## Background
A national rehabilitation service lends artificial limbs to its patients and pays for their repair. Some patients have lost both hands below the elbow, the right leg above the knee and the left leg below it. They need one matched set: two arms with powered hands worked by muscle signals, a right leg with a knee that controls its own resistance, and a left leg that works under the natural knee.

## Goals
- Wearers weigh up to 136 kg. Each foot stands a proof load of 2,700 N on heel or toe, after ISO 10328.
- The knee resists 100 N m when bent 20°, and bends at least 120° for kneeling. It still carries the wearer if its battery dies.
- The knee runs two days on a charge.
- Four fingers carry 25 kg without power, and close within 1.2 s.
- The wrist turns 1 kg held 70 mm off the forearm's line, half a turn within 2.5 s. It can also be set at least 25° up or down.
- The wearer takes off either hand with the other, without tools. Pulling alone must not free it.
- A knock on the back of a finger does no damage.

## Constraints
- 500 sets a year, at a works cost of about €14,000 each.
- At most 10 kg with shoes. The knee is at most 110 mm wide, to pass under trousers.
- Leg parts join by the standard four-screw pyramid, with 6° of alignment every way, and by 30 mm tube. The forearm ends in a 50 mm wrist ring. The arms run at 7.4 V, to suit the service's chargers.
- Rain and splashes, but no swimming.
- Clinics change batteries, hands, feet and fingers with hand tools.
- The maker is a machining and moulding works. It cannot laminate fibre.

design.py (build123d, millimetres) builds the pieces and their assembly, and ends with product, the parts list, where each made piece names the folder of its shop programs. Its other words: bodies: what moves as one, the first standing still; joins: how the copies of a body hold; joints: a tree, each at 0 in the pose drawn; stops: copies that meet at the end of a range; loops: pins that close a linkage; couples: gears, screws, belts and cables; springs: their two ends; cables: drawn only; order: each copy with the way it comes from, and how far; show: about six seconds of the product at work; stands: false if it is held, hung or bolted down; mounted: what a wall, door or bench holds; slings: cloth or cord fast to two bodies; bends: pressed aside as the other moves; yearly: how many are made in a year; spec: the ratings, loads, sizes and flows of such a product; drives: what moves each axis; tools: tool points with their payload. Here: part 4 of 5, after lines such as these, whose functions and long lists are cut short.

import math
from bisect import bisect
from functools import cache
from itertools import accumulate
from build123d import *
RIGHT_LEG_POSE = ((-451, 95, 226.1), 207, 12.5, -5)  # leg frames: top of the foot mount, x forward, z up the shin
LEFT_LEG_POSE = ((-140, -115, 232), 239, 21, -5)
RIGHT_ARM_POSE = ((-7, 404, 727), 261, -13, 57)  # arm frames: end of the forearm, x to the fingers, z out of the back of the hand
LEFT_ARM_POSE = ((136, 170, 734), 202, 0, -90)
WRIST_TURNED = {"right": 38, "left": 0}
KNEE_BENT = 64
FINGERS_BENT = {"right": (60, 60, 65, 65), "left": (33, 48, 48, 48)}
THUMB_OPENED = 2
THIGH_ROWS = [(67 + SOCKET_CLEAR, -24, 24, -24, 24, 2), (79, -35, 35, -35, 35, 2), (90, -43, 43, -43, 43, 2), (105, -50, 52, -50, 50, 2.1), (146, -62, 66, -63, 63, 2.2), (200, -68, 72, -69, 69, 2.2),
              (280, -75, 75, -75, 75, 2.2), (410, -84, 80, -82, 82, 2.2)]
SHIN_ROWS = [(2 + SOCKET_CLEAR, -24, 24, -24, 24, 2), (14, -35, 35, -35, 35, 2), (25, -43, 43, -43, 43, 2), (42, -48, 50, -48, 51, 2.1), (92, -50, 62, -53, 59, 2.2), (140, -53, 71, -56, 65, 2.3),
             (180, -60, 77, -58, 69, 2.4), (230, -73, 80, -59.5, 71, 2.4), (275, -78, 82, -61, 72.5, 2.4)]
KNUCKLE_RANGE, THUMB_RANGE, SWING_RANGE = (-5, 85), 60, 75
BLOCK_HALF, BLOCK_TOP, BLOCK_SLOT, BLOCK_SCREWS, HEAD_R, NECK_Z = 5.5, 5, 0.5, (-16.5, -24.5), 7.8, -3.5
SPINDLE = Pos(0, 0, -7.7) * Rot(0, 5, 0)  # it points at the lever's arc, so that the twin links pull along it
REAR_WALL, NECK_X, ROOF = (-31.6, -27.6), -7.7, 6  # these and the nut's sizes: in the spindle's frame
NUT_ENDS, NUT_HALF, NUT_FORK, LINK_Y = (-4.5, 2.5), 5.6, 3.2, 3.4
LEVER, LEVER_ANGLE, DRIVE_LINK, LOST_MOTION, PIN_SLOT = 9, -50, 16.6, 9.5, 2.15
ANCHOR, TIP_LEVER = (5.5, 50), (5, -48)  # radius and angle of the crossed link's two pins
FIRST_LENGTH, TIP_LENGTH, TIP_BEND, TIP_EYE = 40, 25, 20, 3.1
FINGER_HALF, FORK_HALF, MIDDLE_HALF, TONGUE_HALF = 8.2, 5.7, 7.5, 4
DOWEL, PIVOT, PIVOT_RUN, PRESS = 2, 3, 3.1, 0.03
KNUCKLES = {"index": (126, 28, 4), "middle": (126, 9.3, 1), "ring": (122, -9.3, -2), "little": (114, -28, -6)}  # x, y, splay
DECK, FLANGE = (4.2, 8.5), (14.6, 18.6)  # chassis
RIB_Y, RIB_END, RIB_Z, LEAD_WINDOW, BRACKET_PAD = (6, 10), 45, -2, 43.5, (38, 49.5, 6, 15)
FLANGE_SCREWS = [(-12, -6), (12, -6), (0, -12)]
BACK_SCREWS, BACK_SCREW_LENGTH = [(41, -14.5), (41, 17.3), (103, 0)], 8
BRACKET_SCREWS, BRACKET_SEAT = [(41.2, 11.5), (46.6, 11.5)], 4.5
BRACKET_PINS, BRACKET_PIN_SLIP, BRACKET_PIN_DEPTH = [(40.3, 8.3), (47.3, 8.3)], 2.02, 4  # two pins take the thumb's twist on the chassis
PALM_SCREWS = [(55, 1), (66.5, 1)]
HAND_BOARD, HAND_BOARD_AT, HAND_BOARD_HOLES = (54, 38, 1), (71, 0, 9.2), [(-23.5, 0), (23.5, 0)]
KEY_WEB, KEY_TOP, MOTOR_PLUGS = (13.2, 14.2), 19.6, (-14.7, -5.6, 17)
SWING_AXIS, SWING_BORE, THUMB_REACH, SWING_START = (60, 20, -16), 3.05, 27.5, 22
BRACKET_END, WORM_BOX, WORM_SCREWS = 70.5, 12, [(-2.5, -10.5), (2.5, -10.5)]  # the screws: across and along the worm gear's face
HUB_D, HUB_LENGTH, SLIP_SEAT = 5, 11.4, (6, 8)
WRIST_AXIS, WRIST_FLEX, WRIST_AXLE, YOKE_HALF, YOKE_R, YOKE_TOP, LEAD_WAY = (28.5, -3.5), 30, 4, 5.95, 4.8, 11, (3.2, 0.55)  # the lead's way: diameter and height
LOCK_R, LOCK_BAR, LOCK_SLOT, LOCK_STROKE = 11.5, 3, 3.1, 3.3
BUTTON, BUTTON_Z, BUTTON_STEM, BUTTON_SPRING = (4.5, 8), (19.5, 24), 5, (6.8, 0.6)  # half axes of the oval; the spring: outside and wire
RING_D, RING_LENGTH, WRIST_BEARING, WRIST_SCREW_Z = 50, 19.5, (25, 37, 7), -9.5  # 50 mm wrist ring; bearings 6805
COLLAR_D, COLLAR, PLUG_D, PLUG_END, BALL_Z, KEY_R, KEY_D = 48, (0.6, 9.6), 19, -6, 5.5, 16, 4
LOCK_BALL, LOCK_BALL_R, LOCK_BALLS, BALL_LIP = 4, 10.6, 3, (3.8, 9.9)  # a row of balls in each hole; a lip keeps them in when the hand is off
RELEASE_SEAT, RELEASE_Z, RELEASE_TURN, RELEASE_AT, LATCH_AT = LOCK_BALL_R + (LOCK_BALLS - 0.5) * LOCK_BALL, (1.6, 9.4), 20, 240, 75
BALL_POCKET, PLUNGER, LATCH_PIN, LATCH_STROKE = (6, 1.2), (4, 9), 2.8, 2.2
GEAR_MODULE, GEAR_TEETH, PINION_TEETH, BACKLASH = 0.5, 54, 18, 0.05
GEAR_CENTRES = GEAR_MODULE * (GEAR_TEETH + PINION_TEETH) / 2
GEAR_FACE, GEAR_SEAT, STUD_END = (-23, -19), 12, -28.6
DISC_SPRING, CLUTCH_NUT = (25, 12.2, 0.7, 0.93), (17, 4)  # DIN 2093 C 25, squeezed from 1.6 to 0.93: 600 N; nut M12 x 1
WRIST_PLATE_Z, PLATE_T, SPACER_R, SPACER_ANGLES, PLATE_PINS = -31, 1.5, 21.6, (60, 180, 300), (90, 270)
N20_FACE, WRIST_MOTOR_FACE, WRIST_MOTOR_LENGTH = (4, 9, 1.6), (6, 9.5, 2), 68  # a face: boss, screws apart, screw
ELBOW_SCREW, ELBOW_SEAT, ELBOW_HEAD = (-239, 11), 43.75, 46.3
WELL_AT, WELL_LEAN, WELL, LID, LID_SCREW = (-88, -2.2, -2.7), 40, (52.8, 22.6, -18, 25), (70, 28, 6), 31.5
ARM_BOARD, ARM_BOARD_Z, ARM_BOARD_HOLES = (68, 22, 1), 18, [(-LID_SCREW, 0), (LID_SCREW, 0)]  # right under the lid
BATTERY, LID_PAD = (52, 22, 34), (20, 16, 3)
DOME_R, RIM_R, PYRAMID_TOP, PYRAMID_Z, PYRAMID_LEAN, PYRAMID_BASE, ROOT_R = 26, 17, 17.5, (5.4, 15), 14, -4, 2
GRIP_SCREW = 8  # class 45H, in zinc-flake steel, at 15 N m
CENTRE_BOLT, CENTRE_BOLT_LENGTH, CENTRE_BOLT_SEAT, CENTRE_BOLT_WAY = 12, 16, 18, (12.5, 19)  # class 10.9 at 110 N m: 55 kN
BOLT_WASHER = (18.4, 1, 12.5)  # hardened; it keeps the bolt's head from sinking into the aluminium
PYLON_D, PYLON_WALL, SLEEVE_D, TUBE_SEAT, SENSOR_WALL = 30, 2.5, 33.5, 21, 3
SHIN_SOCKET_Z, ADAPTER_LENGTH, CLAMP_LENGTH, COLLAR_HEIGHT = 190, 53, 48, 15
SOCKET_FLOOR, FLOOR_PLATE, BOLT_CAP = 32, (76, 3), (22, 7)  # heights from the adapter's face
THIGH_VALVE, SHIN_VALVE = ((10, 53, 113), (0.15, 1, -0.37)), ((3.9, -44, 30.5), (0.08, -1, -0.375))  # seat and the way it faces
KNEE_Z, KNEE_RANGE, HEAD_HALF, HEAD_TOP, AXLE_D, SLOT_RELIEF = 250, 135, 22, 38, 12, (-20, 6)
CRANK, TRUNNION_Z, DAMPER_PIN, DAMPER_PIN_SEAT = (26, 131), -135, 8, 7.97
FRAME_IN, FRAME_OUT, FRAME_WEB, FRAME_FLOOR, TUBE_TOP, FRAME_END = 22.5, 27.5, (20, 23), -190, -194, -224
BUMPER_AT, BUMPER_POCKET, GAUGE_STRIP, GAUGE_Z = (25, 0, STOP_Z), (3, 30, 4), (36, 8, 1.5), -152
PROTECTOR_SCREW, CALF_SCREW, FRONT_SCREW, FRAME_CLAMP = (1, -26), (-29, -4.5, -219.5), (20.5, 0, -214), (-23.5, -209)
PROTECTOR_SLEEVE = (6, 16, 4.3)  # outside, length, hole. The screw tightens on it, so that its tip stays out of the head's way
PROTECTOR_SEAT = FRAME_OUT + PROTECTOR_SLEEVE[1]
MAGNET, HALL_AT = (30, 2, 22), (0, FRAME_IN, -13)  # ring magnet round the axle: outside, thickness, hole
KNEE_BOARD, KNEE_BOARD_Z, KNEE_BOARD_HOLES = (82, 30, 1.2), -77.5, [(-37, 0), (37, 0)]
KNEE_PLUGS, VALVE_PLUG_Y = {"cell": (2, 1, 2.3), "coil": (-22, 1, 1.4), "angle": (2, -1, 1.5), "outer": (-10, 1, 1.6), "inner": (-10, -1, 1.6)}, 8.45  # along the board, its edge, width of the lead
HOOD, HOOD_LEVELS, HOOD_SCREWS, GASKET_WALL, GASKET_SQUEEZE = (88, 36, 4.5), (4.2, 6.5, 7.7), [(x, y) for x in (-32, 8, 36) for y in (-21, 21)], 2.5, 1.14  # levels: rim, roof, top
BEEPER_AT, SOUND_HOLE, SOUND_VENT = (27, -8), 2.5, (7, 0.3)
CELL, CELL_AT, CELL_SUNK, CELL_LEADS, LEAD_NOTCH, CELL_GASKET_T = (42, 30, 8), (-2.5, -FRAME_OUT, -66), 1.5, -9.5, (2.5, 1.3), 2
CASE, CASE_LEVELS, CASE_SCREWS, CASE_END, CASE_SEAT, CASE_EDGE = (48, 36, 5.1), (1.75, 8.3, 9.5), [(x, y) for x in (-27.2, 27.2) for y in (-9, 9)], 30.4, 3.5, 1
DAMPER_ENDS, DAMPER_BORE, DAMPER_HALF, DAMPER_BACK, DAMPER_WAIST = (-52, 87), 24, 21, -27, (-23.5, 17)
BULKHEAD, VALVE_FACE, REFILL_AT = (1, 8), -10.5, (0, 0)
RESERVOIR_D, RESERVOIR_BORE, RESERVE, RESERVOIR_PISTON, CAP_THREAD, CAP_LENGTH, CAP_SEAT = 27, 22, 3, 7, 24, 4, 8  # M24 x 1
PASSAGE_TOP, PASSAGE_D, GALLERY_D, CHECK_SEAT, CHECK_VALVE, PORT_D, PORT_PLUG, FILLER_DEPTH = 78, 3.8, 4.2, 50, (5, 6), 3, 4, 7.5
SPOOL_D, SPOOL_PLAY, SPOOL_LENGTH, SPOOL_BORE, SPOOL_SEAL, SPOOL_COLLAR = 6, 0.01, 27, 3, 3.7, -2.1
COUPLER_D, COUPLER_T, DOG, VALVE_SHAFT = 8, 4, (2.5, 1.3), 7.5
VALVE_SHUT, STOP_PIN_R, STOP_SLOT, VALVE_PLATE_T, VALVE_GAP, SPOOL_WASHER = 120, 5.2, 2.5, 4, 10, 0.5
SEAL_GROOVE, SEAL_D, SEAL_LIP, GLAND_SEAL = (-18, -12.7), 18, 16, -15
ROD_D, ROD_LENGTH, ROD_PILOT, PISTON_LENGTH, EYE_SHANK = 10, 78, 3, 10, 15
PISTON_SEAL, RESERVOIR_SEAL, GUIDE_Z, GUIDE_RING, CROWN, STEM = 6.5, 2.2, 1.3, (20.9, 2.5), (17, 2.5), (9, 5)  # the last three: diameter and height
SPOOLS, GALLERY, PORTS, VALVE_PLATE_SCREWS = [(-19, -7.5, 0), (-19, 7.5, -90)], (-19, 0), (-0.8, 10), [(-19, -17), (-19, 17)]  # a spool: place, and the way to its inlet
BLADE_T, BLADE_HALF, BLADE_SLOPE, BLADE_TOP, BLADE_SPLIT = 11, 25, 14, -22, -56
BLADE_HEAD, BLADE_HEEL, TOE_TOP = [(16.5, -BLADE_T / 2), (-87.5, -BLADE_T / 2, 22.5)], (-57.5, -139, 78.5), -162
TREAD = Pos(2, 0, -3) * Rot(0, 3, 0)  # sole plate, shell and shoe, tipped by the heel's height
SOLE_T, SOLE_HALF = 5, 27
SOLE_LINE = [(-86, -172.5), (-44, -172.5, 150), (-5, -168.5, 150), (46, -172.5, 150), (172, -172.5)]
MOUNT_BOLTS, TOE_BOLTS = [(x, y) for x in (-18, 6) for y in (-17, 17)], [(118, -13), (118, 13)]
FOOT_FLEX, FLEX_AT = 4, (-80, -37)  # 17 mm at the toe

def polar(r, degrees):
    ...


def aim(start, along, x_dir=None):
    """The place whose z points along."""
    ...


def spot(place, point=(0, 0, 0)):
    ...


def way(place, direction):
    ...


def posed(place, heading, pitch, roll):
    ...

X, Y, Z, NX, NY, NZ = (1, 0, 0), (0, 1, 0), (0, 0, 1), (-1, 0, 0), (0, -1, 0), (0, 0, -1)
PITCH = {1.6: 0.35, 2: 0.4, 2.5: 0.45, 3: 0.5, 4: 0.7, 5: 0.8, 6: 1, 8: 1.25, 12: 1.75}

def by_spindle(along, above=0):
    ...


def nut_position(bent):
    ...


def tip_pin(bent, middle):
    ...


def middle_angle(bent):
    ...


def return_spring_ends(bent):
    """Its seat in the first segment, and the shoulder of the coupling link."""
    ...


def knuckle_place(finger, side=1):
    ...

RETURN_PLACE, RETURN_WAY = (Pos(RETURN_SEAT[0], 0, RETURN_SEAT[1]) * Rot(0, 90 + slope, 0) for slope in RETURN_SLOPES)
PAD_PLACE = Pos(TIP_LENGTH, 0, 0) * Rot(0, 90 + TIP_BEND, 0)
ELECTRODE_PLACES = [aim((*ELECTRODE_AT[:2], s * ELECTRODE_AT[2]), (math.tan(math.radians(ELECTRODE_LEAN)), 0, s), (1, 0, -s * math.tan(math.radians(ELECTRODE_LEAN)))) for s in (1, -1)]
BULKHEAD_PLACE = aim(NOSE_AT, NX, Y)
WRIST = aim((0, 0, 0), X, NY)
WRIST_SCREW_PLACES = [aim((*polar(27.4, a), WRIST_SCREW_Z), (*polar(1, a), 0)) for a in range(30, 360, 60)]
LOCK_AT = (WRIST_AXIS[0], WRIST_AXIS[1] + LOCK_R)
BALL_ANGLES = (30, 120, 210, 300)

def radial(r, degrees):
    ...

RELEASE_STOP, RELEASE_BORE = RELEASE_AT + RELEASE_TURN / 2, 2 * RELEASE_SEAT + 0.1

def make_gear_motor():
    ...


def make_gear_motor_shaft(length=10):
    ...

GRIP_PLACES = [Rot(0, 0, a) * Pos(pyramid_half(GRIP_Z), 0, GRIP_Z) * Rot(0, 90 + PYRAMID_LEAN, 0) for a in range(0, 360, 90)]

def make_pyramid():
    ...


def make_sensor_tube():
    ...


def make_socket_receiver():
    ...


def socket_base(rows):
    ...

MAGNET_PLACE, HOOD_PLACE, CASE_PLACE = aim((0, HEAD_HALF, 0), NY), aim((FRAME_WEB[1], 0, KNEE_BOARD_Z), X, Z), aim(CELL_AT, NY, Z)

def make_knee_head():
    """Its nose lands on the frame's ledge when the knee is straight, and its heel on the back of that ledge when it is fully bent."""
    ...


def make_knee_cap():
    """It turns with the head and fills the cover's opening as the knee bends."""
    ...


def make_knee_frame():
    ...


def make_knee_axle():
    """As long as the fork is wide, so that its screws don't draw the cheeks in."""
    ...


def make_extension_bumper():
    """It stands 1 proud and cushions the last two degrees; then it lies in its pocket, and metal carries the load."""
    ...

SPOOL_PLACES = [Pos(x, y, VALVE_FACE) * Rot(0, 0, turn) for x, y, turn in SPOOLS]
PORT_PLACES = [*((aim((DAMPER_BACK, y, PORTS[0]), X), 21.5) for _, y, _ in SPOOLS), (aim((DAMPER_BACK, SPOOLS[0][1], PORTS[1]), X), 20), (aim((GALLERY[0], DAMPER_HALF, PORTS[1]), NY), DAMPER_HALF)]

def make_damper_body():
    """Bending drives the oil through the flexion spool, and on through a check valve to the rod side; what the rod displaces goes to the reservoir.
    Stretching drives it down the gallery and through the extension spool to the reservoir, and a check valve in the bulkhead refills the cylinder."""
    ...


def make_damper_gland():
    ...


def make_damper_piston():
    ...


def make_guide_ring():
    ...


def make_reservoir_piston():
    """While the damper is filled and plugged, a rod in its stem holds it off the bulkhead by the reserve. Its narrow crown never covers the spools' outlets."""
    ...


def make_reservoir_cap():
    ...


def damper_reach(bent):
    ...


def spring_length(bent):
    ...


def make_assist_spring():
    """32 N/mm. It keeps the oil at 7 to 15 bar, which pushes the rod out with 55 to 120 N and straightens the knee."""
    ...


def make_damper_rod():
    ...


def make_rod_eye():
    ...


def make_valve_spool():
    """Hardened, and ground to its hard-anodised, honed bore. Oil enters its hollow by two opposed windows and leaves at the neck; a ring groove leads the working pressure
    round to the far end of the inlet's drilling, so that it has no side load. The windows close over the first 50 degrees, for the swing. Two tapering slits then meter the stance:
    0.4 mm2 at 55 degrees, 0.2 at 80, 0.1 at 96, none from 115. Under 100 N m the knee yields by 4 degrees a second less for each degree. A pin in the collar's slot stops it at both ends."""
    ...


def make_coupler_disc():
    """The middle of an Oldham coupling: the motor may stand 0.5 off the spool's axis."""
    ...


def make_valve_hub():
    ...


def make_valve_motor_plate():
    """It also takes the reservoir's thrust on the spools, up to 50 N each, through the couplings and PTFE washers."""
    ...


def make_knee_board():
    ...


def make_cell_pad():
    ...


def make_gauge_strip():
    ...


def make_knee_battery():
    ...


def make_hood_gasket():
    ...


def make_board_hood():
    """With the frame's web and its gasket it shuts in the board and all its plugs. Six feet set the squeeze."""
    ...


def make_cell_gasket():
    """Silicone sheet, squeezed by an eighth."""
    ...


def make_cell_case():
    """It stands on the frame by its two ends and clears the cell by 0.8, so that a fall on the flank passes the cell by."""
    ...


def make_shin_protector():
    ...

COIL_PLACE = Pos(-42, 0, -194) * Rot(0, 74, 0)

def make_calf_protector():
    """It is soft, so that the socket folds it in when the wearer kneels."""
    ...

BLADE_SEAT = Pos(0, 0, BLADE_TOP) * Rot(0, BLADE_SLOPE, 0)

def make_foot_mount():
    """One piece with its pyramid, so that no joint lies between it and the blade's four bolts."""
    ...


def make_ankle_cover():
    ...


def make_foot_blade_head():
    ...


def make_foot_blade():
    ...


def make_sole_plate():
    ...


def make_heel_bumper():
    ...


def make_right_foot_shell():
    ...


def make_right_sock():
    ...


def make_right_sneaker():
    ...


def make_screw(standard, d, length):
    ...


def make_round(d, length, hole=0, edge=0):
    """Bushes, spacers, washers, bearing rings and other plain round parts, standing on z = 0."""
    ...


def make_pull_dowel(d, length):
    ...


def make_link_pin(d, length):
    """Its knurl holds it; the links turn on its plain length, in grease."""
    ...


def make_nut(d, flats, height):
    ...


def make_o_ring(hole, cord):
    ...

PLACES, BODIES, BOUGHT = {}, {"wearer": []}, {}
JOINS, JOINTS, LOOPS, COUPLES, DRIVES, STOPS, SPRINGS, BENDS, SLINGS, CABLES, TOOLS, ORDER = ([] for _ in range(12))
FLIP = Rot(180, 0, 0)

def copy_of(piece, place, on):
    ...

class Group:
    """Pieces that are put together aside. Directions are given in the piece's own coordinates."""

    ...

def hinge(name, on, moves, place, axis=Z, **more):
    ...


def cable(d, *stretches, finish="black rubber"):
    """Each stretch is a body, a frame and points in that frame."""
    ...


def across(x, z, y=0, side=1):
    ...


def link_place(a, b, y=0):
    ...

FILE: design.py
def fit_digit_drive(group, name, at, bent, ends, on, pulls, link):
    """Block, nut, drive links and spindle motor. ends: the knuckle angles between which it works."""
    x, lever = nut_position(bent), polar(LEVER, LEVER_ANGLE - bent)
    block = group.put("Knuckle block", at, on)
    slider = Group(f"{name} nut and links")
    nut = slider.put("Drive nut", at * SPINDLE * Pos(x, 0, 0), f"{name} nut")
    for s in (1, -1):
        slider.put(link, at * link_place(by_spindle(x), lever, s * LINK_Y), f"{name} drive link", X, 10)
        slider.dowel(DOWEL, 4, at * across(*by_spindle(x), NUT_HALF - 2, s), f"{name} nut", nut)
    group.take(slider, way(at * SPINDLE, NZ), 20)
    face = at * SPINDLE * aim((REAR_WALL[0], 0, 0), X)
    motor, spindle = group.pair(("Digit motor", face, on), ("Digit spindle", face, f"{name} spindle"))
    hinge(f"{name} spindle", on, f"{name} spindle", face)
    hinge(f"{name} nut", on, f"{name} nut", face, type="slide", range=[nut_position(ends[1]) - x, nut_position(ends[0]) - x])
    hinge(f"{name} drive link", f"{name} nut", f"{name} drive link", at * across(*by_spindle(x)))
    LOOPS.append({"between": [f"{name} drive link", pulls], "at": spot(at * across(*lever)), "axis": way(at, Y)})
    COUPLES.append({"follows": f"{name} spindle", "drive": f"{name} nut", "ratio": -360 / PITCH[3], "between": [spindle, nut]})
    DRIVES.append({"joint": name, "by": [motor, spindle], "rated": 1.2, "peak": 2.2, "speed": 94})  # 150 N at 1 A and 270 N at 1.8 A, on a mean lever of 8.1
    return block


def fit_finger(name, at, bent, side, hand):
    """The motor closes it, and a spring opens it onto the block's stop as the nut gives way."""
    group, first, tip, link = Group(name), f"{name} first segment", f"{name} tip", f"{name} coupling link"
    middle, anchor = middle_angle(bent), polar(*ANCHOR)
    pin = tuple(tip_pin(bent, middle))[:2]
    first_at = at * Rot(0, bent, 0)
    tip_at = first_at * Pos(FIRST_LENGTH, 0, 0) * Rot(0, middle, 0)
    hinge(name, hand, first, at, Y, range=[end - bent for end in KNUCKLE_RANGE])
    hinge(f"{name} middle joint", first, tip, tip_at, Y)
    hinge(link, hand, link, at * across(*anchor))
    LOOPS.append({"between": [link, tip], "at": spot(at * across(*pin)), "axis": way(at, Y)})
    block = fit_digit_drive(group, name, at, bent, KNUCKLE_RANGE, hand, first, "Drive link")
    link_at = at * link_place(anchor, pin)
    bone, sprung, (seat, shoulder) = Group(first), Group(f"{name} link and spring"), return_spring_ends(bent)
    sprung.put("Coupling link", link_at, link)
    spring = sprung.put(f"Return spring at {bent}", at * aim(seat, shoulder - seat), first, NZ, 35)
    SPRINGS.append({"copy": spring, "from": [first, spot(at, seat)], "to": [link, spot(at, shoulder)]})
    segment = bone.put("First segment", first_at, first)
    bone.take(sprung, way(first_at * RETURN_WAY, Z), 45)
    group.take(bone, way(link_at, X))
    group.dowel(DOWEL, 10, at * across(*anchor), hand, block)
    group.steps[-1]["aside"] = {segment: tuple(7 * Vector(way(link_at, X)))}
    group.put("Knuckle pin", at * across(0, 0, FINGER_HALF + 0.1, side), hand, press=block)
    group.dowel(DOWEL, 16, first_at * across(*polar(LEVER, LEVER_ANGLE)), first, segment)
    group.put("Knuckle cap", first_at, first, glue=segment)
    end = copy_of("Tip segment", tip_at, tip)
    group.step([end], way(first_at, X), 25)
    group.put("Middle pin", tip_at * across(0, 0, MIDDLE_HALF + 0.1, side), tip, press=end)
    group.dowel(PIVOT, 8, at * across(*pin), tip, end)
    return group, group.put("Finger pad", tip_at * PAD_PLACE, tip, glue=end), tip_at * PAD_PLACE


def fit_gear_motor(group, piece, at, shaft_at, on, turns, plate_t, length, face=N20_FACE):
    names, (_, apart, screw) = group.pair((piece, at, on), (piece + " shaft", shaft_at, turns)), face
    for s in (1, -1):
        group.screw("ISO7045", screw, length, at * Pos(0, s * apart / 2, plate_t), on)
    return names


def fit_yoke(which, at):
    """The hand's plug, and on it the fixed half of the wrist's hinge."""
    group, on, wrist = Group(f"{which} wrist yoke"), f"{which} wrist", at * WRIST
    yoke = group.put("Wrist yoke", at, on)
    group.put("Cable bush", at * aim((FLANGE[0], 0, LEAD_WAY[1]), X), on, NZ, 6, press=yoke)
    plug = group.put("Wrist plug", wrist, on, NZ)
    for y, z in FLANGE_SCREWS:
        group.screw("ISO7380", 3, 8, at * aim((FLANGE[1], y, z), X), on)
    group.dowel(KEY_D, 8, wrist * Pos(0, -KEY_R, COLLAR[1]), on, plug, NZ, "glue")
    group.put("Coaxial plug", wrist * Pos(0, 0, PLUG_END - 0.5), on, NZ, glue=plug)
    return group, yoke, plug


def fit_hand(which, at, side):
    hand, base, thumb, wrist, lock = (f"{which} {part}" for part in ("hand", "thumb carrier", "thumb", "wrist", "wrist button"))
    group, title = Group(hand), which.title()
    up = lambda x, y, z, along=Z: at * aim((x, side * y, z), along)
    chassis = group.put(f"{title} chassis", at, hand)

    # Wrist flexion: the button's bar lies in a notch of both ribs until it is pressed
    root, yoke, plug = fit_yoke(which, at)
    group.take(root, way(at, NX))
    group.dowel(WRIST_AXLE, 20, at * across(*WRIST_AXIS), hand, chassis)
    stem = at * Pos(WRIST_AXIS[0], 0, 0)
    spring = group.put("Button spring", stem * Pos(0, 0, YOKE_TOP), wrist)
    button = group.put("Wrist button", stem, lock)
    lock_bar = group.dowel(LOCK_BAR, 20, at * across(*LOCK_AT), lock, button, how="glue")
    hinge(lock, wrist, lock, stem, type="slide", range=[-LOCK_STROKE, 0])
    hinge(f"{wrist} flexion", wrist, hand, at * across(*WRIST_AXIS), range=[-WRIST_FLEX, WRIST_FLEX], holds_by=[lock_bar, chassis], after={lock: -LOCK_STROKE})
    SPRINGS.append({"copy": spring, "from": [wrist, spot(stem, (0, 0, YOKE_TOP))], "to": [lock, spot(stem, (0, 0, BUTTON_Z[0]))]})
    STOPS.extend({"joint": lock, "at": end, "between": [lock_bar, yoke]} for end in (-LOCK_STROKE, 0))
    STOPS.extend({"joint": f"{wrist} flexion", "at": end, "between": [lock_bar, chassis]} for end in (-WRIST_FLEX, WRIST_FLEX))

    # Thumb swing: the worm locks it, and the tolerance ring lets it be pushed round
    x, y, z = SWING_AXIS
    carrier_at = at * Pos(x, side * y, z) * Rot(-side * (90 + SWING_START), 0, 0) * Pos(0, 0, THUMB_REACH) * Rot(0, 0, 180)
    along_axis = lambda u: carrier_at * aim((u, 0, -THUMB_REACH), X, NZ)
    swing, clutch, floor = Group(f"{thumb} swing"), Group(f"{thumb} clutch"), SLIP_SEAT[1] - 6
    carrier = clutch.put("Thumb carrier", carrier_at, base)
    ring = clutch.put("Tolerance ring", along_axis(floor - SLIP_SEAT[1]), base, NZ, 12, press=carrier)
    bracket = swing.put(f"{title} thumb bracket", at, hand)
    for u, v in BRACKET_PINS:
        swing.dowel(DOWEL, 6, up(u, v, RIB_Z, NZ), hand, bracket, NZ)
    swing.take(clutch, way(carrier_at, Z), 20)
    swing.dowel(3, 8, up(x - floor - 4, y, z, NX), base, carrier, how="glue")
    swing.put("Swing hub", along_axis(floor - HUB_LENGTH), base, NZ, 20, press=ring)
    face = at * aim((BRACKET_END, side * y, z), NX, (0, 0, side))
    motor = swing.pair(("Swing motor", face, hand), ("Swing motor shaft", along_axis(x - BRACKET_END), base))
    for u, v in WORM_SCREWS:
        swing.screw("ISO4762", 2, 16, face * Pos(u, v, -WORM_BOX) * FLIP, hand)
    group.take(swing, way(at, NZ))
    for u, v in BRACKET_SCREWS:
        group.screw("ISO4762", 2.5, 12, up(u, v, BRACKET_SEAT), hand)
    hinge(f"{thumb} swing", hand, base, up(x, y, z, (-side, 0, 0)), range=[0, SWING_RANGE])
    DRIVES.append({"joint": f"{thumb} swing", "by": motor, "rated": 0.12, "peak": 0.25, "speed": 180})

    for finger, bent in zip(KNUCKLES, FINGERS_BENT[which]):
        knuckle = at * knuckle_place(finger, side)
        unit, pad, pad_at = fit_finger(f"{which} {finger}", knuckle, bent, side, hand)
        group.take(unit, way(knuckle, X), 90)
        for u in BLOCK_SCREWS:
            group.screw("ISO7045", 2, 5, knuckle * Pos(u, 0, BLOCK_TOP + 1.4), hand)
        if finger == "middle":
            TOOLS.append({"on": pad, "at": spot(pad_at), "payload_kg": 1})

    board = at * Pos(*HAND_BOARD_AT)
    group.put("Hand board", board, hand)
    for u, v in HAND_BOARD_HOLES:
        group.screw("ISO7045", 2, 5, board * Pos(u, v, HAND_BOARD[2]), hand)
    moves = [tuple(Vector(spot(at, (u, side * v, w))) - at.position) for u, v, w in ((0, 0, -6), (-4, -10, -12), (-6, -6, -4), (-12, -12, -4), (-32, -32, -30))]  # past the bent fingers
    palm = copy_of(f"{title} palm cover", at, hand)
    group.steps.append({"put": [palm], "path": moves})
    for u, v in PALM_SCREWS:
        group.screw("ISO4762", 2, 8, up(u, v, z - 7.3, NZ), hand)

    # Thumb: a finger's drive, turned round
    unit, thumb_at, shut = Group(thumb), carrier_at * Rot(0, THUMB_OPENED, 0), KNUCKLE_RANGE[1]
    hinge(thumb, base, thumb, thumb_at, NY, range=[-THUMB_RANGE, 0])
    block = fit_digit_drive(unit, thumb, thumb_at, shut - THUMB_OPENED, (shut - THUMB_OPENED - THUMB_RANGE, shut), thumb, base, "Thumb link")
    shell = unit.put("Thumb shell", thumb_at, thumb, way(SPINDLE, NX), 70)
    for u in BLOCK_SCREWS:
        unit.screw("ISO7045", 2, 5, thumb_at * Pos(u, 0, BLOCK_TOP + 1.4), thumb)
    unit.put("Thumb tip", thumb_at, thumb, way(SPINDLE, NX), 40, glue=shell)
    group.take(unit, way(thumb_at, Z))
    group.put("Knuckle pin", thumb_at * across(0, 0, FINGER_HALF + 0.1, -side), thumb, press=block)
    group.dowel(DOWEL, 16, carrier_at * across(*polar(LEVER, LEVER_ANGLE - shut), 0, -side), base, carrier)

    # The back cover, once every lead is plugged in
    back = Group(f"{which} back cover")
    cover = back.put(f"{title} back cover", at, hand)
    back.put("Keypad", at, hand, NZ, press=cover)
    group.take(back, way(at, Z))
    for u, v in BACK_SCREWS:
        group.screw("TAPPING", 2.2, BACK_SCREW_LENGTH, up(u, v, DECK[0], NZ), hand)
    boot = group.put(f"{title} wrist boot", at, wrist, NX, 70, glue=plug)
    web_at = at * Pos(0, side * y, z) * Rot(-side * (90 + SWING_START), 0, 0)
    gaiter = group.put("Thumb gaiter" if side > 0 else "Left thumb gaiter", web_at, hand, (1, 0, 0.4), 130, glue=palm)
    JOINS.append([gaiter, cover, "glue"])
    SLINGS.extend([[boot, wrist, hand], [gaiter, hand, thumb]])
    under = [carrier, BODIES[f"{thumb} spindle"][0], BODIES[f"{thumb} nut"][0]]
    BENDS.extend([gaiter, other] for other in under)  # they move on inside it

    mirrored = lambda *points: (hand, at, *[(u, side * v, w) for u, v, w in points])
    socket = lambda k, edge: (HAND_BOARD_AT[0] + MOTOR_PLUGS[k], edge * (HAND_BOARD[1] / 2 - 0.6), HAND_BOARD_AT[2] + 1.9)
    cable(2, mirrored((58.7, 23.3, -1.8), (53, 23.6, -0.4), (52, 26, 5.4), (58.5, 27, 8.4), (64, 24, 10.7), socket(1, 1)))
    cable(2, mirrored((54.6, -6.9, -1.8), (48.5, -9, -2.5), (44, -15, -4), (42, -22, -3), (46, -25.6, 3), (54, -26.6, 6), (61, -26.5, 8.5), (65, -23, 10.8), socket(1, -1)))
    cable(2, mirrored((47, -21, -1.8), (41.6, -20.8, 0), (40, -21, 5), (45, -21.6, 9.6), (52, -23, 10.6), socket(0, -1)))
    middle, worm = (58.6, 8.1, -1.8), (76.5, -14, -16)
    by_index, by_little = [(87, 25, 10.8), socket(2, 1)], [(77, -29.5, -11), (78, -32, -3), (80, -31.5, 4), (84, -30, 9), (87.4, -24.5, 10.9), socket(2, -1)]
    if side > 0:
        cable(2, mirrored(middle, (53.5, 10.5, -1.5), (51, 17, -1.5), (50.6, 25, -1), (56, 29.3, 2), (68, 30.5, 5), (81, 30, 8.2), *by_index))
        cable(2, mirrored(worm, (76.5, -22, -15.5), *by_little))
    else:  # Both hands have the same board. Its five digit channels are alike, but the swing's has a lower current limit, so these two leads cross
        cable(2, mirrored(middle, (53, 7, -2.5), (50, 0, -6.5), (51.5, -6, -12), (58, -14, -14), (69, -24, -15), *by_little))
        cable(2, mirrored(worm, (77.5, -20, -16), (84, -22, -16), (89, -14, -16), (89, 10, -16), (87, 27, -14), (83, 32.8, -6), (82, 32.4, 3), (84, 30, 8.6), *by_index))
    # The thumb's lead lies in a loop beside the bracket, which pays out as the thumb opens and swings
    cable(2, (thumb, thumb_at, (-62, 0, -8.3), (-48, 0, -9.6), (-33, 0, -10.95), (-26, 0, -11), (-14, 0, -10.9)), (base, carrier_at, (-3, side, -10), (3.5, 2 * side, -9.4), (7.6, 3 * side, -11.6), (8.6, 3 * side, -16)),
          mirrored((51.5, 28.5, -13), (47.5, 25, -9), (40, 21.5, -11), (35, 21, -10.5), (31.5, 22, -6), (34, 23.5, 0.5), (42.5, 24, 5.5), (49, 23.5, 9), (52, 23, 10.5), socket(0, 1)))
    cable(3, (wrist, at, (3.5, 0, 0), *[(u, 0, LEAD_WAY[1]) for u in (14, 20, 27, 33)]), (hand, at, (38.5, 0.6, 2), (41, 2.6, 6.5), (41.2, 6, 11), (44, 9, 11.8)))
    return group


def fit_lock(which, at):
    """The quick-release coupling. It also gives the way each ball yields while the hand's plug passes."""
    group, wrist, release, latch, balls_out = Group(f"{which} wrist lock"), f"{which} wrist", f"{which} release", f"{which} release latch", {}
    coupling = group.put("Wrist coupling", at, wrist)
    for a in BALL_ANGLES:
        for k in range(LOCK_BALLS):
            place = at * radial(LOCK_BALL_R + k * LOCK_BALL, a)
            balls_out[group.put("Lock ball", place, wrist, Z, 16)] = way(place, Z)
    mouth = at * radial(RELEASE_SEAT - 0.2, LATCH_AT)
    sleeve, pin = group.pair(("Latch plunger", mouth, wrist), ("Latch pin", mouth, latch), Z, 16)
    JOINS.append([sleeve, coupling, "press"])
    ring = group.put("Release ring", at * Rot(0, 0, RELEASE_AT), release, Z, 12)
    group.steps[-1]["aside"] = {pin: tuple(LATCH_STROKE * Vector(way(mouth, NZ)))}
    stop = group.screw("ISO4026", 3, 8, at * radial(COLLAR_D / 2 - 0.3, RELEASE_STOP), wrist)
    group.put("Release button", at * radial(COLLAR_D / 2, LATCH_AT), release, glue=ring)
    hinge(latch, wrist, latch, mouth, type="slide", range=[-LATCH_STROKE, 0], holds_by=[sleeve, pin])
    hinge(release, wrist, release, at, range=[0, RELEASE_TURN], holds_by=[pin, ring], after={latch: -LATCH_STROKE})
    STOPS.extend({"joint": release, "at": turn, "between": [ring, stop]} for turn in (0, RELEASE_TURN))
    return group, coupling, balls_out


def fit_arm(which, pose, side):
    at, wrist, title = posed(*pose), f"{which} wrist", which.title()
    turn = WRIST_TURNED[which]
    hand_at, fixed = at * Rot(turn, 0, 0), at * WRIST * Rot(0, 0, 270 - 30 * side)
    moving, pinion_body = hand_at * WRIST, f"{which} wrist pinion"
    plate_at = fixed * Pos(0, 0, WRIST_PLATE_Z)
    pinion_at = fixed * Pos(GEAR_CENTRES, 0, 0) * Rot(0, 0, (180 - turn * GEAR_TEETH) / PINION_TEETH)
    hinge(f"{which} wrist", "wearer", wrist, fixed, range=[-180, 180])
    hinge(pinion_body, "wearer", pinion_body, pinion_at)

    rotator, drive = Group(f"{which} rotator"), Group(f"{which} wrist drive")
    ring, inner = rotator.put("Wrist ring", fixed, "wearer"), []
    for z, come in ((-WRIST_BEARING[2], Z), (GEAR_FACE[1], NZ)):
        rings = rotator.pair(("Wrist bearing outer ring", fixed * Pos(0, 0, z), "wearer"), ("Wrist bearing inner ring", fixed * Pos(0, 0, z), wrist), come)
        JOINS.append([rings[0], ring, "press"])
        inner.append(rings[1])
    lock, coupling, balls_out = fit_lock(which, moving)
    rotator.take(lock, way(moving, Z))
    JOINS.extend([name, coupling, "press"] for name in inner)
    gear = rotator.put("Wrist gear", moving, wrist, NZ)
    rotator.put("Disc spring", moving * Pos(0, 0, GEAR_FACE[0]), wrist, NZ)
    rotator.put("Clutch nut", moving * Pos(0, 0, GEAR_FACE[0] - DISC_SPRING[3] - CLUTCH_NUT[1]), wrist, NZ)
    for a in PLATE_PINS:
        rotator.dowel(DOWEL, 16, plate_at * Pos(*polar(SPACER_R, a), 8), "wearer", ring, NZ)
    plate = drive.put("Wrist motor plate", plate_at, "wearer")
    motor = fit_gear_motor(drive, "Wrist motor", plate_at * Pos(GEAR_CENTRES, 0, 0), pinion_at * Pos(0, 0, WRIST_PLATE_Z), "wearer", pinion_body, PLATE_T, 4, WRIST_MOTOR_FACE)
    pinion = drive.put("Wrist pinion", pinion_at, pinion_body)
    drive.screw("ISO4026", 2, 3, pinion_at * across(0, -25.5, 4), pinion_body)
    stator, rotor = drive.pair(("Slip ring", plate_at, "wearer"), ("Slip ring rotor", plate_at, wrist), NZ, 40)
    JOINS.extend([[stator, plate, "glue"], [rotor, coupling, "glue"]])  # silicone, which lets go when the drive is pulled
    for a in SPACER_ANGLES:
        rotator.put("Spacer 10", plate_at * Pos(*polar(SPACER_R, a), PLATE_T), "wearer", NZ)
    rotator.take(drive, way(fixed, NZ))
    for a in SPACER_ANGLES:
        rotator.screw("ISO4762", 2.5, 16, plate_at * Pos(*polar(SPACER_R, a), 0) * FLIP, "wearer")
    COUPLES.append({"follows": pinion_body, "drive": f"{which} wrist", "ratio": -GEAR_TEETH / PINION_TEETH, "between": [pinion, gear]})
    DRIVES.append({"joint": f"{which} wrist", "by": motor, "rated": 0.85, "peak": 1.28, "speed": 90})  # 0.3 and 0.45 N m through 3:1; at rest the back-stop holds up to the clutch's 1.4

    arm, socket = Group(f"{which} arm"), Group(f"{which} arm socket")
    well = at * aim((WELL_AT[0], side * WELL_AT[1], WELL_AT[2]), (0, *polar(side, -side * WELL_LEAN)), X)
    upright = at * Rot(90 - 90 * side, 0, 0)
    shell = arm.put(f"{title} forearm shell", at, "wearer")
    arm.put(f"{title} battery well", well, "wearer", NX, 260, glue=shell)
    arm.put("Bulkhead", upright * BULKHEAD_PLACE, "wearer", Z, 170, glue=shell)
    arm.take(rotator, way(at, X), 80)
    for place in WRIST_SCREW_PLACES:
        arm.screw("ISO10642", 3, 8, fixed * place, "wearer")
    cup = socket.put(f"{title} arm socket", upright, "wearer")
    for s, place in zip((1, -1), ELECTRODE_PLACES):
        socket.put("Electrode", upright * place, "wearer", NZ, 14, press=cup)  # its pocket is stretched over it
        socket.put("Insert", upright * aim((*ELBOW_SCREW, s * ELBOW_SEAT), (0, 0, s)), "wearer", NZ, 10, press=cup)  # its flange clamps the silicone to the shell
    arm.take(socket, way(at, NX), 170)
    for s in (1, -1):
        arm.screw("ISO10642", 3, 6, upright * aim((*ELBOW_SCREW, s * ELBOW_HEAD), (0, 0, s)), "wearer")

    # Every lead hangs out of the well by now. Each is plugged into the board in the open, and its slack goes back into the forearm
    hatch, lid_at = Group(f"{which} battery lid"), well * Pos(0, 0, WELL[3])
    pack = arm.put("Arm battery", well * Pos(0, 0, WELL[2]), "wearer", Z, 60)
    arm.put("Lid pad", well * Pos(0, 0, WELL[2] + BATTERY[2]), "wearer", glue=pack)  # lid and board squeeze it by a third
    arm.put("Arm board", well * Pos(0, 0, ARM_BOARD_Z), "wearer")
    lid = hatch.put("Battery lid", lid_at, "wearer")
    hatch.put("Charging port", lid_at * Pos(8, 0, 0), "wearer", glue=lid)
    arm.take(hatch, way(well, Z))
    for x, y in ARM_BOARD_HOLES:
        arm.screw("TAPPING", 2.2, 16, lid_at * Pos(x, y, 3), "wearer")
    arm.take(fit_hand(which, hand_at, side), way(at, X))
    arm.steps[-1]["aside"] = balls_out

    level, top = ARM_BOARD_Z + 2.2, WELL[2] + BATTERY[2]
    for x, colour in ((-9, "red"), (-6.5, "black")):
        cable(1.4, ("wearer", well, (x - 13.5, -3.8, top - 0.3), (x - 11, -6, 17), (x - 5, -11.4, 17.2), (x, -12.6, 20), (x + 4, -10.4, 22.6), (x + 10, -5, 23.2), (x + 13, -2, 25.5)), finish=f"{colour} rubber")
    cable(1.4, ("wearer", well, (11, 1, 25.5), (13, -2, 23.6), (11, -6, 22), (5, -6.7, level), (-1.6, -6.7, level)), finish="red rubber")
    cable(1.4, ("wearer", well, (-11, -8.8, top - 0.3), (-8, -9.4, 17), (-2, -11.6, 17.1), (4, -12.6, 19), (8, -9.5, 21.5), (5, -5.5, 21), (-1.6, -5.3, level)))
    cable(3, ("wearer", well, (22.4, 4.5, level + 0.5), (32, 6, level + 0.6), (40, 5, level), (46, 2 - side, 13), (45, -3 * side, 6.2)))
    cable(2, ("wearer", well, (22, -6.1, level), (34, -6.1, level), (41, -5 - 3 * side, 18), (42, -5 - 8 * side, 12), (33, -17 * side, 8), (12, -20 * side, 8), (-11, -21 * side, 9), (-19, -21 * side, 3)),
          ("wearer", plate_at, (GEAR_CENTRES, 0, -WRIST_MOTOR_LENGTH - 3), (GEAR_CENTRES, 0, -WRIST_MOTOR_LENGTH)))
    for s, place in zip((1, -1), ELECTRODE_PLACES):  # each has a loop that lets the socket be drawn out
        loop = [(-28, 21, -4), (-10, 18, -13), (10, 17, -13), (16, 16, -19), (8, 15, -24), (-12, 15, -20), (-22, 16, -6), (-30, 17, 10), (-42, 14, 15), (-40, 7.5, level), (-31, 6.9, level)]
        cable(1.5, ("wearer", upright * place, (13.5, 0, 5.9), (22, 0, 5.9)), ("wearer", upright, (-138, -13, 26 * s), (-124, -12, 24.5 * s)), ("wearer", well, *[(x, -s * y, z) for x, y, z in loop]))
    return arm


def fit_receiver(group, at, on):
    for place in GRIP_PLACES:
        group.screw("ISO4026", GRIP_SCREW, 12, at * place * Pos(0, 0, 12), on)


def fit_foot(which, at, on):
    foot, title, tread, sole = Group(f"{which} foot"), which.title(), at * TREAD, f"{which} sole"
    _, blade = foot.pair(("Foot blade head", at, on), ("Foot blade", at, sole))
    plate = foot.put("Sole plate", tread, sole, NZ)
    for x, y in TOE_BOLTS:
        foot.screw("ISO10642", 6, 20, tread * aim((x, y, SOLE_LINE[-1][1] - SOLE_T / 2), NZ), sole)
        foot.put("Toe nut", tread * Pos(x, y, TOE_TOP), sole, Z, 10)
    foot.put("Heel bumper", tread, sole, Y, 60, glue=plate)
    top = Group(f"{which} foot mount")
    mount = top.put("Foot mount", at, on)
    top.put("Ankle cover", at, on, Z, 60, glue=mount)
    foot.take(top, way(at, Z))
    for x, y in MOUNT_BOLTS:
        foot.screw("ISO7380", 6, 20, at * BLADE_SEAT * Pos(x, y, -BLADE_T) * FLIP, on)
    foot.put(f"{title} foot shell", tread, sole, X, 300, press=plate)
    foot.put(f"{title} sock", at, sole, X, 300)
    foot.put(f"{title} sneaker", tread, sole, X, 320)
    hinge(f"{which} foot flex", on, sole, at * across(*FLEX_AT), range=[-FOOT_FLEX, FOOT_FLEX], flexes=blade)
    return foot


def fit_socket(group, name, anchor, at, rows, valve, seat):
    """On the adapter that is there. Its bolt goes in last, from inside, where it can be checked and undone; resin and a cap over its head keep the socket airtight."""
    unit, base = Group(name.lower()), at * Pos(0, 0, socket_base(rows))
    socket = unit.put(name, at, "wearer")
    anchor = unit.put(anchor, base, "wearer", Z, 360, glue=socket)  # turned to the leg's alignment before the resin sets
    plate = unit.put("Floor plate", base * Pos(0, 0, SOCKET_FLOOR - FLOOR_PLATE[1]), "wearer", Z, 330, glue=anchor)
    unit.put(valve, at * aim(*seat), "wearer", glue=socket)
    group.put("Anchor washer", base, "wearer", glue=anchor)  # in the anchor's own resin, which the bolt squeezes out while it is wet
    group.take(unit, way(at, Z))
    group.put("Bolt washer", base * Pos(0, 0, CENTRE_BOLT_SEAT), "wearer", Z, 40)
    group.screw("ISO4762", CENTRE_BOLT, CENTRE_BOLT_LENGTH, base * Pos(0, 0, CENTRE_BOLT_SEAT + BOLT_WASHER[1]), "wearer")
    group.put("Bolt cap", base * Pos(0, 0, SOCKET_FLOOR), "wearer", press=plate)

def fit_damper(at, reach):
    group, ram, end, floating, valves = (Group(name) for name in ("damper", "piston and rod", "gland", "reservoir piston", "valves"))
    (low, high), check_length = DAMPER_ENDS, CHECK_VALVE[1]
    rod_at = at * Pos(0, 0, reach - EYE_SHANK - ROD_LENGTH)
    piston_at, gland_at = rod_at * Pos(0, 0, ROD_PILOT - PISTON_LENGTH), at * Pos(0, 0, high)
    case = group.put("Damper body", at, "damper")
    for place in (Pos(*SPOOLS[0][:2], CHECK_SEAT), Pos(*REFILL_AT, BULKHEAD[1] - check_length)):  # both pass upward
        group.put("Check valve", at * place, "damper", Z, 95, press=case)
    for place, _ in PORT_PLACES:
        group.put("Port plug", at * place, "damper", NZ, press=case)
    piston = ram.put("Damper piston", piston_at, "damper rod")
    ram.put("Piston O-ring", piston_at * Pos(0, 0, PISTON_SEAL), "damper rod")
    ram.put("Guide ring", piston_at * Pos(0, 0, GUIDE_Z), "damper rod", NZ, snap=piston)
    ram.screw("ISO4026", 6, 16, piston_at * Pos(0, 0, 16), "damper rod")  # stud, in hydraulic thread sealant
    ram.put("Damper rod", rod_at, "damper rod")
    group.take(ram, way(at, Z), 100)
    end.put("Damper gland", gland_at, "damper")
    end.put("Rod seal", gland_at * Pos(0, 0, SEAL_GROOVE[1] - 5), "damper", NZ)
    end.put("Gland O-ring", gland_at * Pos(0, 0, GLAND_SEAL), "damper", NZ)
    group.take(end, way(at, Z), 90)

    # Each spool finds its own bore; its motor follows, and drives it through a floating disc
    plate_at = at * Pos(0, 0, VALVE_FACE - VALVE_GAP - VALVE_PLATE_T)
    plugs = [group.screw("ISO4026", 5, 5, at * Pos(*GALLERY, VALVE_FACE) * FLIP, "damper")]
    valves.put("Valve motor plate", plate_at, "damper")
    for name, (x, y, turn), place in zip(("flexion valve", "extension valve"), SPOOLS, SPOOL_PLACES):
        face, spool_at = plate_at * Pos(x, y, 0), at * place
        motor = fit_gear_motor(valves, "Valve motor", face, face * Rot(0, 0, turn), "damper", name, VALVE_PLATE_T, 6)
        valves.put("Spool washer", spool_at * Pos(0, 0, -VALVE_GAP), "damper")
        valves.put("Valve hub", spool_at * Pos(0, 0, SPOOL_WASHER - VALVE_GAP), name)
        pin = group.dowel(DOWEL, 6, spool_at * aim((-STOP_PIN_R, 0, 1), Z), "damper", case, NZ)
        rotor = Group(name + " spool")
        spool = rotor.put("Valve spool", spool_at, name)
        rotor.put("Spool O-ring", spool_at * Pos(0, 0, SPOOL_SEAL), name)
        group.take(rotor, way(at, NZ), 80)
        group.put("Coupler disc", spool_at * Pos(0, 0, SPOOL_COLLAR - COUPLER_T), name, NZ, 50)
        hinge(name, "damper", name, spool_at, range=[0, VALVE_SHUT])
        STOPS.extend({"joint": name, "at": angle, "between": [spool, pin]} for angle in (0, VALVE_SHUT))
        DRIVES.append({"joint": name, "by": motor, "rated": 0.06, "peak": 0.18, "speed": 550})  # at 3.7 V; O-ring, washer and flow take 0.03 at 125 bar
    for x, y in VALVE_PLATE_SCREWS:
        group.put("Spacer 10", plate_at * Pos(x, y, VALVE_PLATE_T), "damper", NZ)
    group.take(valves, way(at, NZ), 80)
    for x, y in VALVE_PLATE_SCREWS:
        group.screw("ISO4762", 2.5, 20, plate_at * Pos(x, y, 0) * FLIP, "damper")

    group.put("Valve cover", at, "damper", NZ, 50, glue=case)

    # Filled under vacuum through the two upper holes, with the rod out, the valves open and the reservoir's piston held. Once they are plugged, spring and cap put the oil under pressure
    fitted, seat = spring_length(KNEE_BENT), at * Pos(0, 0, low + CAP_LENGTH)
    floating.put("Reservoir piston", seat * Pos(0, 0, fitted), "reservoir piston")
    floating.put("Reservoir O-ring", seat * Pos(0, 0, fitted + RESERVOIR_SEAL), "reservoir piston", NZ)
    group.take(floating, way(at, NZ), 60)
    plugs += [group.screw("ISO4026", d, d, at * Pos(x, y, PASSAGE_TOP), "damper") for d, (x, y) in ((6, SPOOLS[0][:2]), (5, GALLERY))]
    JOINS.extend([plug, case, "glue"] for plug in plugs)  # anaerobic thread sealant
    spring = group.put("Assist spring", seat, "damper", NZ, 50)
    group.put("Reservoir cap", at * Pos(0, 0, low), "damper", NZ)
    hinge("reservoir", "damper", "reservoir piston", seat, type="slide", range=[spring_length(bent) - fitted for bent in (KNEE_RANGE, 0)], holds_by="load")
    SPRINGS.append({"copy": spring, "from": ["damper", spot(seat)], "to": ["reservoir piston", spot(seat, (0, 0, fitted))]})
    return group, case


def fit_right_leg():
    at = posed(*RIGHT_LEG_POSE)
    shin = at * Pos(0, 0, KNEE_Z)
    thigh, (reach, lean) = shin * Rot(0, -KNEE_BENT, 0), damper_reach(KNEE_BENT)
    damper_at, crank = shin * Pos(0, 0, TRUNNION_Z) * Rot(0, lean, 0), thigh * across(*polar(*CRANK))
    # What holds the knee is the oil that the shut valves trap
    hinge("knee", "wearer", "shin", shin, Y, range=[-KNEE_BENT, KNEE_RANGE - KNEE_BENT], holds_by=["Piston O-ring-1", "Damper body-1"], lifted=True)
    hinge("damper", "shin", "damper", damper_at, Y)
    hinge("damper rod", "damper", "damper rod", damper_at, type="slide", range=[damper_reach(KNEE_RANGE)[0] - reach, damper_reach(0)[0] - reach])
    LOOPS.append({"between": ["damper rod", "wearer"], "at": spot(crank), "axis": way(shin, Y)})

    damper, case = fit_damper(damper_at, reach)
    damper.screw("ISO4026", 6, 16, damper_at * Pos(0, 0, reach - EYE_SHANK + 8), "damper rod")
    eye = damper.put("Rod eye", damper_at * Pos(0, 0, reach), "damper rod")
    damper.put("Eye bush", crank * Pos(0, 0, -6), "damper rod", press=eye)
    upper, leg = Group("knee head"), Group("right leg")
    head = upper.put("Knee head", thigh, "wearer")
    for s in (1, -1):
        upper.put("Needle bearing", thigh * across(0, 0, HEAD_HALF - 10, s), "wearer", press=head)
    upper.put("Angle magnet", thigh * MAGNET_PLACE, "wearer", NZ, glue=head)
    top = thigh * Pos(0, 0, HEAD_TOP - PYRAMID_BASE)
    upper.put("Pyramid", top, "wearer")
    upper.put("Bolt washer", thigh * Pos(0, 0, HEAD_TOP - CENTRE_BOLT_SEAT) * FLIP, "wearer", Z, 40)
    upper.screw("ISO4762", CENTRE_BOLT, CENTRE_BOLT_LENGTH, thigh * Pos(0, 0, HEAD_TOP - CENTRE_BOLT_SEAT - BOLT_WASHER[1]) * FLIP, "wearer")
    upper.take(damper, way(damper_at, NZ))
    upper.dowel(DAMPER_PIN, 40, crank, "wearer", head)
    upper.put("Socket receiver", top, "wearer")
    fit_receiver(upper, top, "wearer")
    upper.put("Knee cap", thigh, "wearer", X, glue=head)

    frame = leg.put("Knee frame", shin, "shin")
    bumper = leg.put("Extension bumper", shin * Pos(*BUMPER_AT), "shin", press=frame)
    STOPS.extend({"joint": "knee", "at": bent - KNEE_BENT, "between": [head, frame]} for bent in (0, KNEE_RANGE))
    BENDS.append([bumper, head])
    leg.take(upper, way(shin, NX), 80)
    for s in (1, -1):
        leg.put("Thrust washer", shin * aim((0, s * HEAD_HALF, 0), (0, s, 0), Z), "shin", X, 50)
    leg.put("Knee axle", shin * across(0, 0), "shin", Z, 70)
    for s in (1, -1):
        leg.put("Axle washer", shin * across(0, 0, FRAME_OUT, s), "shin")
        leg.screw("ISO7380", 6, 12, shin * across(0, 0, FRAME_OUT + 1.6, s), "shin")
        leg.put("Trunnion bush", shin * across(0, TRUNNION_Z, DAMPER_HALF + 0.2, s), "shin", press=frame)
        leg.dowel(DAMPER_PIN, 14, damper_at * across(0, 0, FRAME_OUT - 7, s), "damper", case)
    leg.put("Angle sensor", shin * aim(HALL_AT, Y), "shin", glue=frame)
    web, cheek = shin * HOOD_PLACE, shin * CASE_PLACE
    for x, y in KNEE_BOARD_HOLES:
        leg.put("Spacer 1", web * Pos(x, y), "shin")
    leg.put("Knee board", web * Pos(0, 0, 1), "shin")
    for x, y in KNEE_BOARD_HOLES:
        leg.screw("ISO7045", 2, 5, web * Pos(x, y, 1 + KNEE_BOARD[2]), "shin")
    pad = leg.put("Cell pad", cheek * Pos(0, 0, -CELL_SUNK), "shin", glue=frame)
    leg.put("Knee battery", cheek * Pos(0, 0, 1 - CELL_SUNK), "shin", glue=pad)
    for s in (1, -1):  # on the free cheeks below the trunnions: front plus rear is the weight, front less rear the toe's moment
        leg.put("Gauge strip", shin * aim((0, s * FRAME_OUT, GAUGE_Z), (0, s, 0), X), "shin", glue=frame)
    leg.put("Hood gasket", web, "shin", glue=frame)
    hood = leg.put("Board hood", web, "shin")
    leg.put("Sound vent", web * Pos(*BEEPER_AT, HOOD_LEVELS[2]), "shin", glue=hood)
    for x, y in HOOD_SCREWS:
        leg.screw("ISO7045", 2, 5, web * Pos(x, y, 2), "shin")
    leg.put("Cell gasket", cheek, "shin", glue=frame)
    leg.put("Cell case", cheek, "shin")
    for x, y in CASE_SCREWS:
        leg.screw("ISO4762", 2, 8, cheek * Pos(x, y, CASE_SEAT), "shin")
    tube = leg.put("Sensor tube", at, "shin", NZ, 40)
    leg.screw("ISO4762", 5, 16, shin * across(*FRAME_CLAMP, 8), "shin")
    JOINS.append([tube, frame, "clamp"])
    leg.take(fit_foot("right", at, "shin"), way(at, NZ))
    fit_receiver(leg, at, "shin")
    leg.put("Shin protector", shin, "shin", X, 90)
    calf = Group("calf protector")
    shell = calf.put("Calf protector", shin, "shin")
    calf.put("Charging coil", shin * COIL_PLACE, "shin", glue=shell)
    leg.take(calf, way(shin, NX), 60)
    BENDS.extend([shell, other] for other in ("Thigh socket-1", "Thigh anchor-1", "Floor plate-1"))
    for s in (1, -1):
        leg.put("Spacer 16", shin * across(*PROTECTOR_SCREW, FRAME_OUT, s), "shin")
        leg.screw("ISO7380", 4, 20, shin * across(*PROTECTOR_SCREW, PROTECTOR_SEAT, s), "shin")
    leg.screw("ISO7380", 3, 8, shin * aim(CALF_SCREW, NX) * Pos(0, 0, 4), "shin")
    leg.screw("ISO7380", 3, 8, shin * aim(FRONT_SCREW, X) * Pos(0, 0, 3.5), "shin")
    fit_socket(leg, "Thigh socket", "Thigh anchor", thigh, THIGH_ROWS, "Air valve", THIGH_VALVE)

    def into(plug, d, aside=0):
        """A lead's last stretch, through the gasket to its plug."""
        x, edge, _ = KNEE_PLUGS[plug]
        return ("shin", web, *[(x + aside, edge * y, HOOD_LEVELS[0] - d / 2) for y in (21, 18, 14.6)])

    for aside, colour in ((0.57, "red"), (-0.57, "black")):
        cable(1.1, ("shin", cheek, *[(CELL_LEADS + aside, *p) for p in ((-14.8, 2.45), (-18, 2.45), (-22, 2.3), (-27.6, -0.6))]), into("cell", 1.1, aside), finish=f"{colour} rubber")
    cable(1.5, ("shin", shin, (0, 27.5, -13), (-3.5, 29.3, -14), (-8.5, 29, -21), (-8.5, 29, -33), (2, 29, -46), (16.5, 29, -64), (21.5, 29, -73.5), (25.5, 26, -75.5)), into("angle", 1.5))
    for s, plug in ((1, "inner"), (-1, "outer")):
        cable(1.6, ("shin", shin, *[(x, s * y, z) for x, y, z in ((12, 28.5, -148), (13, 29, -134), (17, 29, -112), (18.5, 29, -96), (22, 29, -89), (25.6, 26, -87.5))]), into(plug, 1.6))
    cable(1.4, ("shin", shin, (-38.5, -3, -185), (-33, -16, -182), (-20, -27, -180), (8, -27.4, -172), (18, -28.6, -160), (20.5, -28.6, -140), (22, -28.6, -114), (24.5, -27.4, -104), (26.2, -24.5, -100)), into("coil", 1.4))
    for x, y, _ in SPOOLS:  # each bows outward, so that the damper can swing
        cable(2, ("damper", damper_at, (x + 3.5, 1.65 * y, -47), (-10, 1.85 * y, -40), (-1, 2.02 * y, -30), (7, 1.79 * y, -25), (13, 1.79 * y, -22), (22.5, 2.7 * y, -15.5)), ("shin", shin, (26, 2.7 * y, -138), (26, 1.3 * y, -128.5)),
              ("shin", web, *[(u, -math.copysign(VALVE_PLUG_Y, y), HOOD_LEVELS[0] - 1) for u in (-47, -44, -40.4)]))
    return leg


def fit_left_leg():
    at = posed(*LEFT_LEG_POSE)
    top, socket_at = at * Pos(0, 0, SHIN_SOCKET_Z + PYRAMID_BASE) * FLIP * Rot(0, 0, 90), at * Pos(0, 0, SHIN_SOCKET_Z)
    leg, shank = Group("left leg"), Group("pylon")
    leg.put("Pyramid", top, "wearer")
    fit_socket(leg, "Shin socket", "Socket anchor", socket_at, SHIN_ROWS, "Shin valve", SHIN_VALVE)
    adapter = leg.put("Clamp adapter", top, "wearer")
    fit_receiver(leg, top, "wearer")
    collar_at = top * Pos(0, 0, CLAMP_LENGTH - COLLAR_HEIGHT)
    leg.put("Clamp collar", collar_at, "wearer", clamp=adapter)
    pylon = shank.put("Pylon", at * Pos(0, 0, TUBE_SEAT), "wearer", clamp=adapter)
    shank.put("Tube adapter", at, "wearer", NZ, 50, glue=pylon)
    leg.take(shank, way(at, NZ))
    leg.screw("ISO4762", 5, 16, collar_at * across(21.5, COLLAR_HEIGHT / 2, 7.5), "wearer")
    leg.take(fit_foot("left", at, "wearer"), way(at, NZ))
    fit_receiver(leg, at, "wearer")
    leg.put("Liner", socket_at, "wearer", Z, 280)
    return leg


def copies(piece, shape):
    return [place * shape for place in PLACES[piece]]


WEARER = Group("set")
WEARER.take(fit_right_leg())
WEARER.take(fit_left_leg(), NY, 200)
WEARER.take(fit_arm("right", RIGHT_ARM_POSE, 1), Z, 200)
WEARER.take(fit_arm("left", LEFT_ARM_POSE, -1), Z, 200)

if __name__ == "__main__":
    assembly = Compound(children=[
        *copies("Damper body", make_damper_body()),  # Damper body
        *copies("Damper piston", make_damper_piston()),  # Damper piston
        *copies("Piston O-ring", make_o_ring(20.5, 2)),  # Piston O-ring
        *copies("Guide ring", make_guide_ring()),  # Guide ring
        *copies("Damper rod", make_damper_rod()),  # Damper rod
        *copies("Reservoir piston", make_reservoir_piston()),  # Reservoir piston
        *copies("Reservoir O-ring", make_o_ring(19.5, 1.5)),  # Reservoir O-ring
        *copies("Assist spring", make_assist_spring()),  # Assist spring
        *copies("Reservoir cap", make_reservoir_cap()),  # Reservoir cap
        *copies("Damper gland", make_damper_gland()),  # Damper gland
        *copies("Rod seal", make_round(18, 5, ROD_D - 1.1, 0.4)),  # Rod seal
        *copies("Gland O-ring", make_o_ring(22.5, 1.5)),  # Gland O-ring
        *copies("Valve motor plate", make_valve_motor_plate()),  # Valve motor plate
        *copies("Valve motor", make_gear_motor()),  # Valve motor
        *copies("Valve motor shaft", make_gear_motor_shaft(VALVE_SHAFT)),  # Valve motor shaft
        *copies("Pan screw M1.6x6", make_screw("ISO7045", 1.6, 6)),  # Pan screw M1.6x6
        *copies("Valve spool", make_valve_spool()),  # Valve spool
        *copies("Spool O-ring", make_o_ring(4.3, 1)),  # Spool O-ring
        *copies("Coupler disc", make_coupler_disc()),  # Coupler disc
        *copies("Valve hub", make_valve_hub()),  # Valve hub
        *copies("Set screw M2x3", make_screw("ISO4026", 2, 3)),  # Set screw M2x3
        *copies("Check valve", make_round(CHECK_VALVE[0] + 0.025, CHECK_VALVE[1], 2.5, 0.3)),  # Check valve
        *copies("Spool washer", make_round(5.6, SPOOL_WASHER, 3.1)),  # Spool washer
        *copies("Link pin 2x6", make_link_pin(2, 6)),  # Link pin 2x6
        *copies("Set screw M5x5", make_screw("ISO4026", 5, 5)),  # Set screw M5x5
        *copies("Set screw M6x6", make_screw("ISO4026", 6, 6)),  # Set screw M6x6
        *copies("Port plug", make_round(PORT_PLUG + 0.04, PORT_PLUG, 0, 0.2)),  # Port plug
        *copies("Cap screw M2.5x16", make_screw("ISO4762", 2.5, 16)),  # Cap screw M2.5x16
        *copies("Cap screw M2.5x20", make_screw("ISO4762", 2.5, 20)),  # Cap screw M2.5x20
        *copies("Set screw M6x16", make_screw("ISO4026", 6, 16)),  # Set screw M6x16
        *copies("Rod eye", make_rod_eye()),  # Rod eye
        *copies("Eye bush", make_round(10, 12, 8.04, 0.3)),  # Eye bush
        *copies("Knee head", make_knee_head()),  # Knee head
        *copies("Needle bearing", make_round(16, 10, AXLE_D + 0.03, 0.5)),  # Needle bearing
        *copies("Cap screw M12x16", make_screw("ISO4762", 12, 16)),  # Cap screw M12x16
        *copies("Angle magnet", make_round(*MAGNET)),  # Angle magnet
        *copies("Pull dowel 8x40", make_pull_dowel(8, 40)),  # Pull dowel 8x40
        *copies("Pyramid", make_pyramid()),  # Pyramid
        *copies("Socket receiver", make_socket_receiver()),  # Socket receiver
        *copies("Set screw M8x12", make_screw("ISO4026", 8, 12)),  # Set screw M8x12
        *copies("Knee cap", make_knee_cap()),  # Knee cap
        *copies("Button screw M3x8", make_screw("ISO7380", 3, 8)),  # Button screw M3x8
        *copies("Knee frame", make_knee_frame()),  # Knee frame
        *copies("Extension bumper", make_extension_bumper()),  # Extension bumper
        *copies("Thrust washer", make_round(18, 0.4, 12.1)),  # Thrust washer
        *copies("Knee axle", make_knee_axle()),  # Knee axle
        *copies("Axle washer", make_round(18, 1.6, 6.4)),  # Axle washer
        *copies("Button screw M6x12", make_screw("ISO7380", 6, 12)),  # Button screw M6x12
        *copies("Trunnion bush", make_round(10, 6, 8.04, 0.3)),  # Trunnion bush
        *copies("Pull dowel 8x14", make_pull_dowel(8, 14)),  # Pull dowel 8x14
        *copies("Angle sensor", make_round(6, 5, 0, 0.3)),  # Angle sensor
        *copies("Spacer 1", make_round(4.5, 1, 2.2)),  # Spacer 1
        *copies("Knee board", make_knee_board()),  # Knee board
        *copies("Cell pad", make_cell_pad()),  # Cell pad
        *copies("Sound vent", make_round(*SOUND_VENT)),  # Sound vent
        *copies("Knee battery", make_knee_battery()),  # Knee battery
        *copies("Hood gasket", make_hood_gasket()),  # Hood gasket
        *copies("Board hood", make_board_hood()),  # Board hood
        *copies("Cell gasket", make_cell_gasket()),  # Cell gasket
        *copies("Cell case", make_cell_case()),  # Cell case
        *copies("Sensor tube", make_sensor_tube()),  # Sensor tube
        *copies("Gauge strip", make_gauge_strip()),  # Gauge strip
        *copies("Cap screw M5x16", make_screw("ISO4762", 5, 16)),  # Cap screw M5x16
        *copies("Foot blade head", make_foot_blade_head()),  # Foot blade head
        *copies("Foot blade", make_foot_blade()),  # Foot blade
        *copies("Sole plate", make_sole_plate()),  # Sole plate
        *copies("Countersunk screw M6x20", make_screw("ISO10642", 6, 20)),  # Countersunk screw M6x20
        *copies("Toe nut", make_nut(6, 10, 5.2)),  # Toe nut
        *copies("Heel bumper", make_heel_bumper()),  # Heel bumper
        *copies("Foot mount", make_foot_mount()),  # Foot mount
        *copies("Button screw M6x20", make_screw("ISO7380", 6, 20)),  # Button screw M6x20
        *copies("Ankle cover", make_ankle_cover()),  # Ankle cover
        *copies("Right foot shell", make_right_foot_shell()),  # Right foot shell
        *copies("Right sock", make_right_sock()),  # Right sock
        *copies("Right sneaker", make_right_sneaker()),  # Right sneaker
        *copies("Shin protector", make_shin_protector()),  # Shin protector
        *copies("Calf protector", make_calf_protector()),  # Calf protector
        *copies("Spacer 16", make_round(*PROTECTOR_SLEEVE)),  # Spacer 16
        *copies("Charging coil", make_round(20, 2, 6)),  # Charging coil
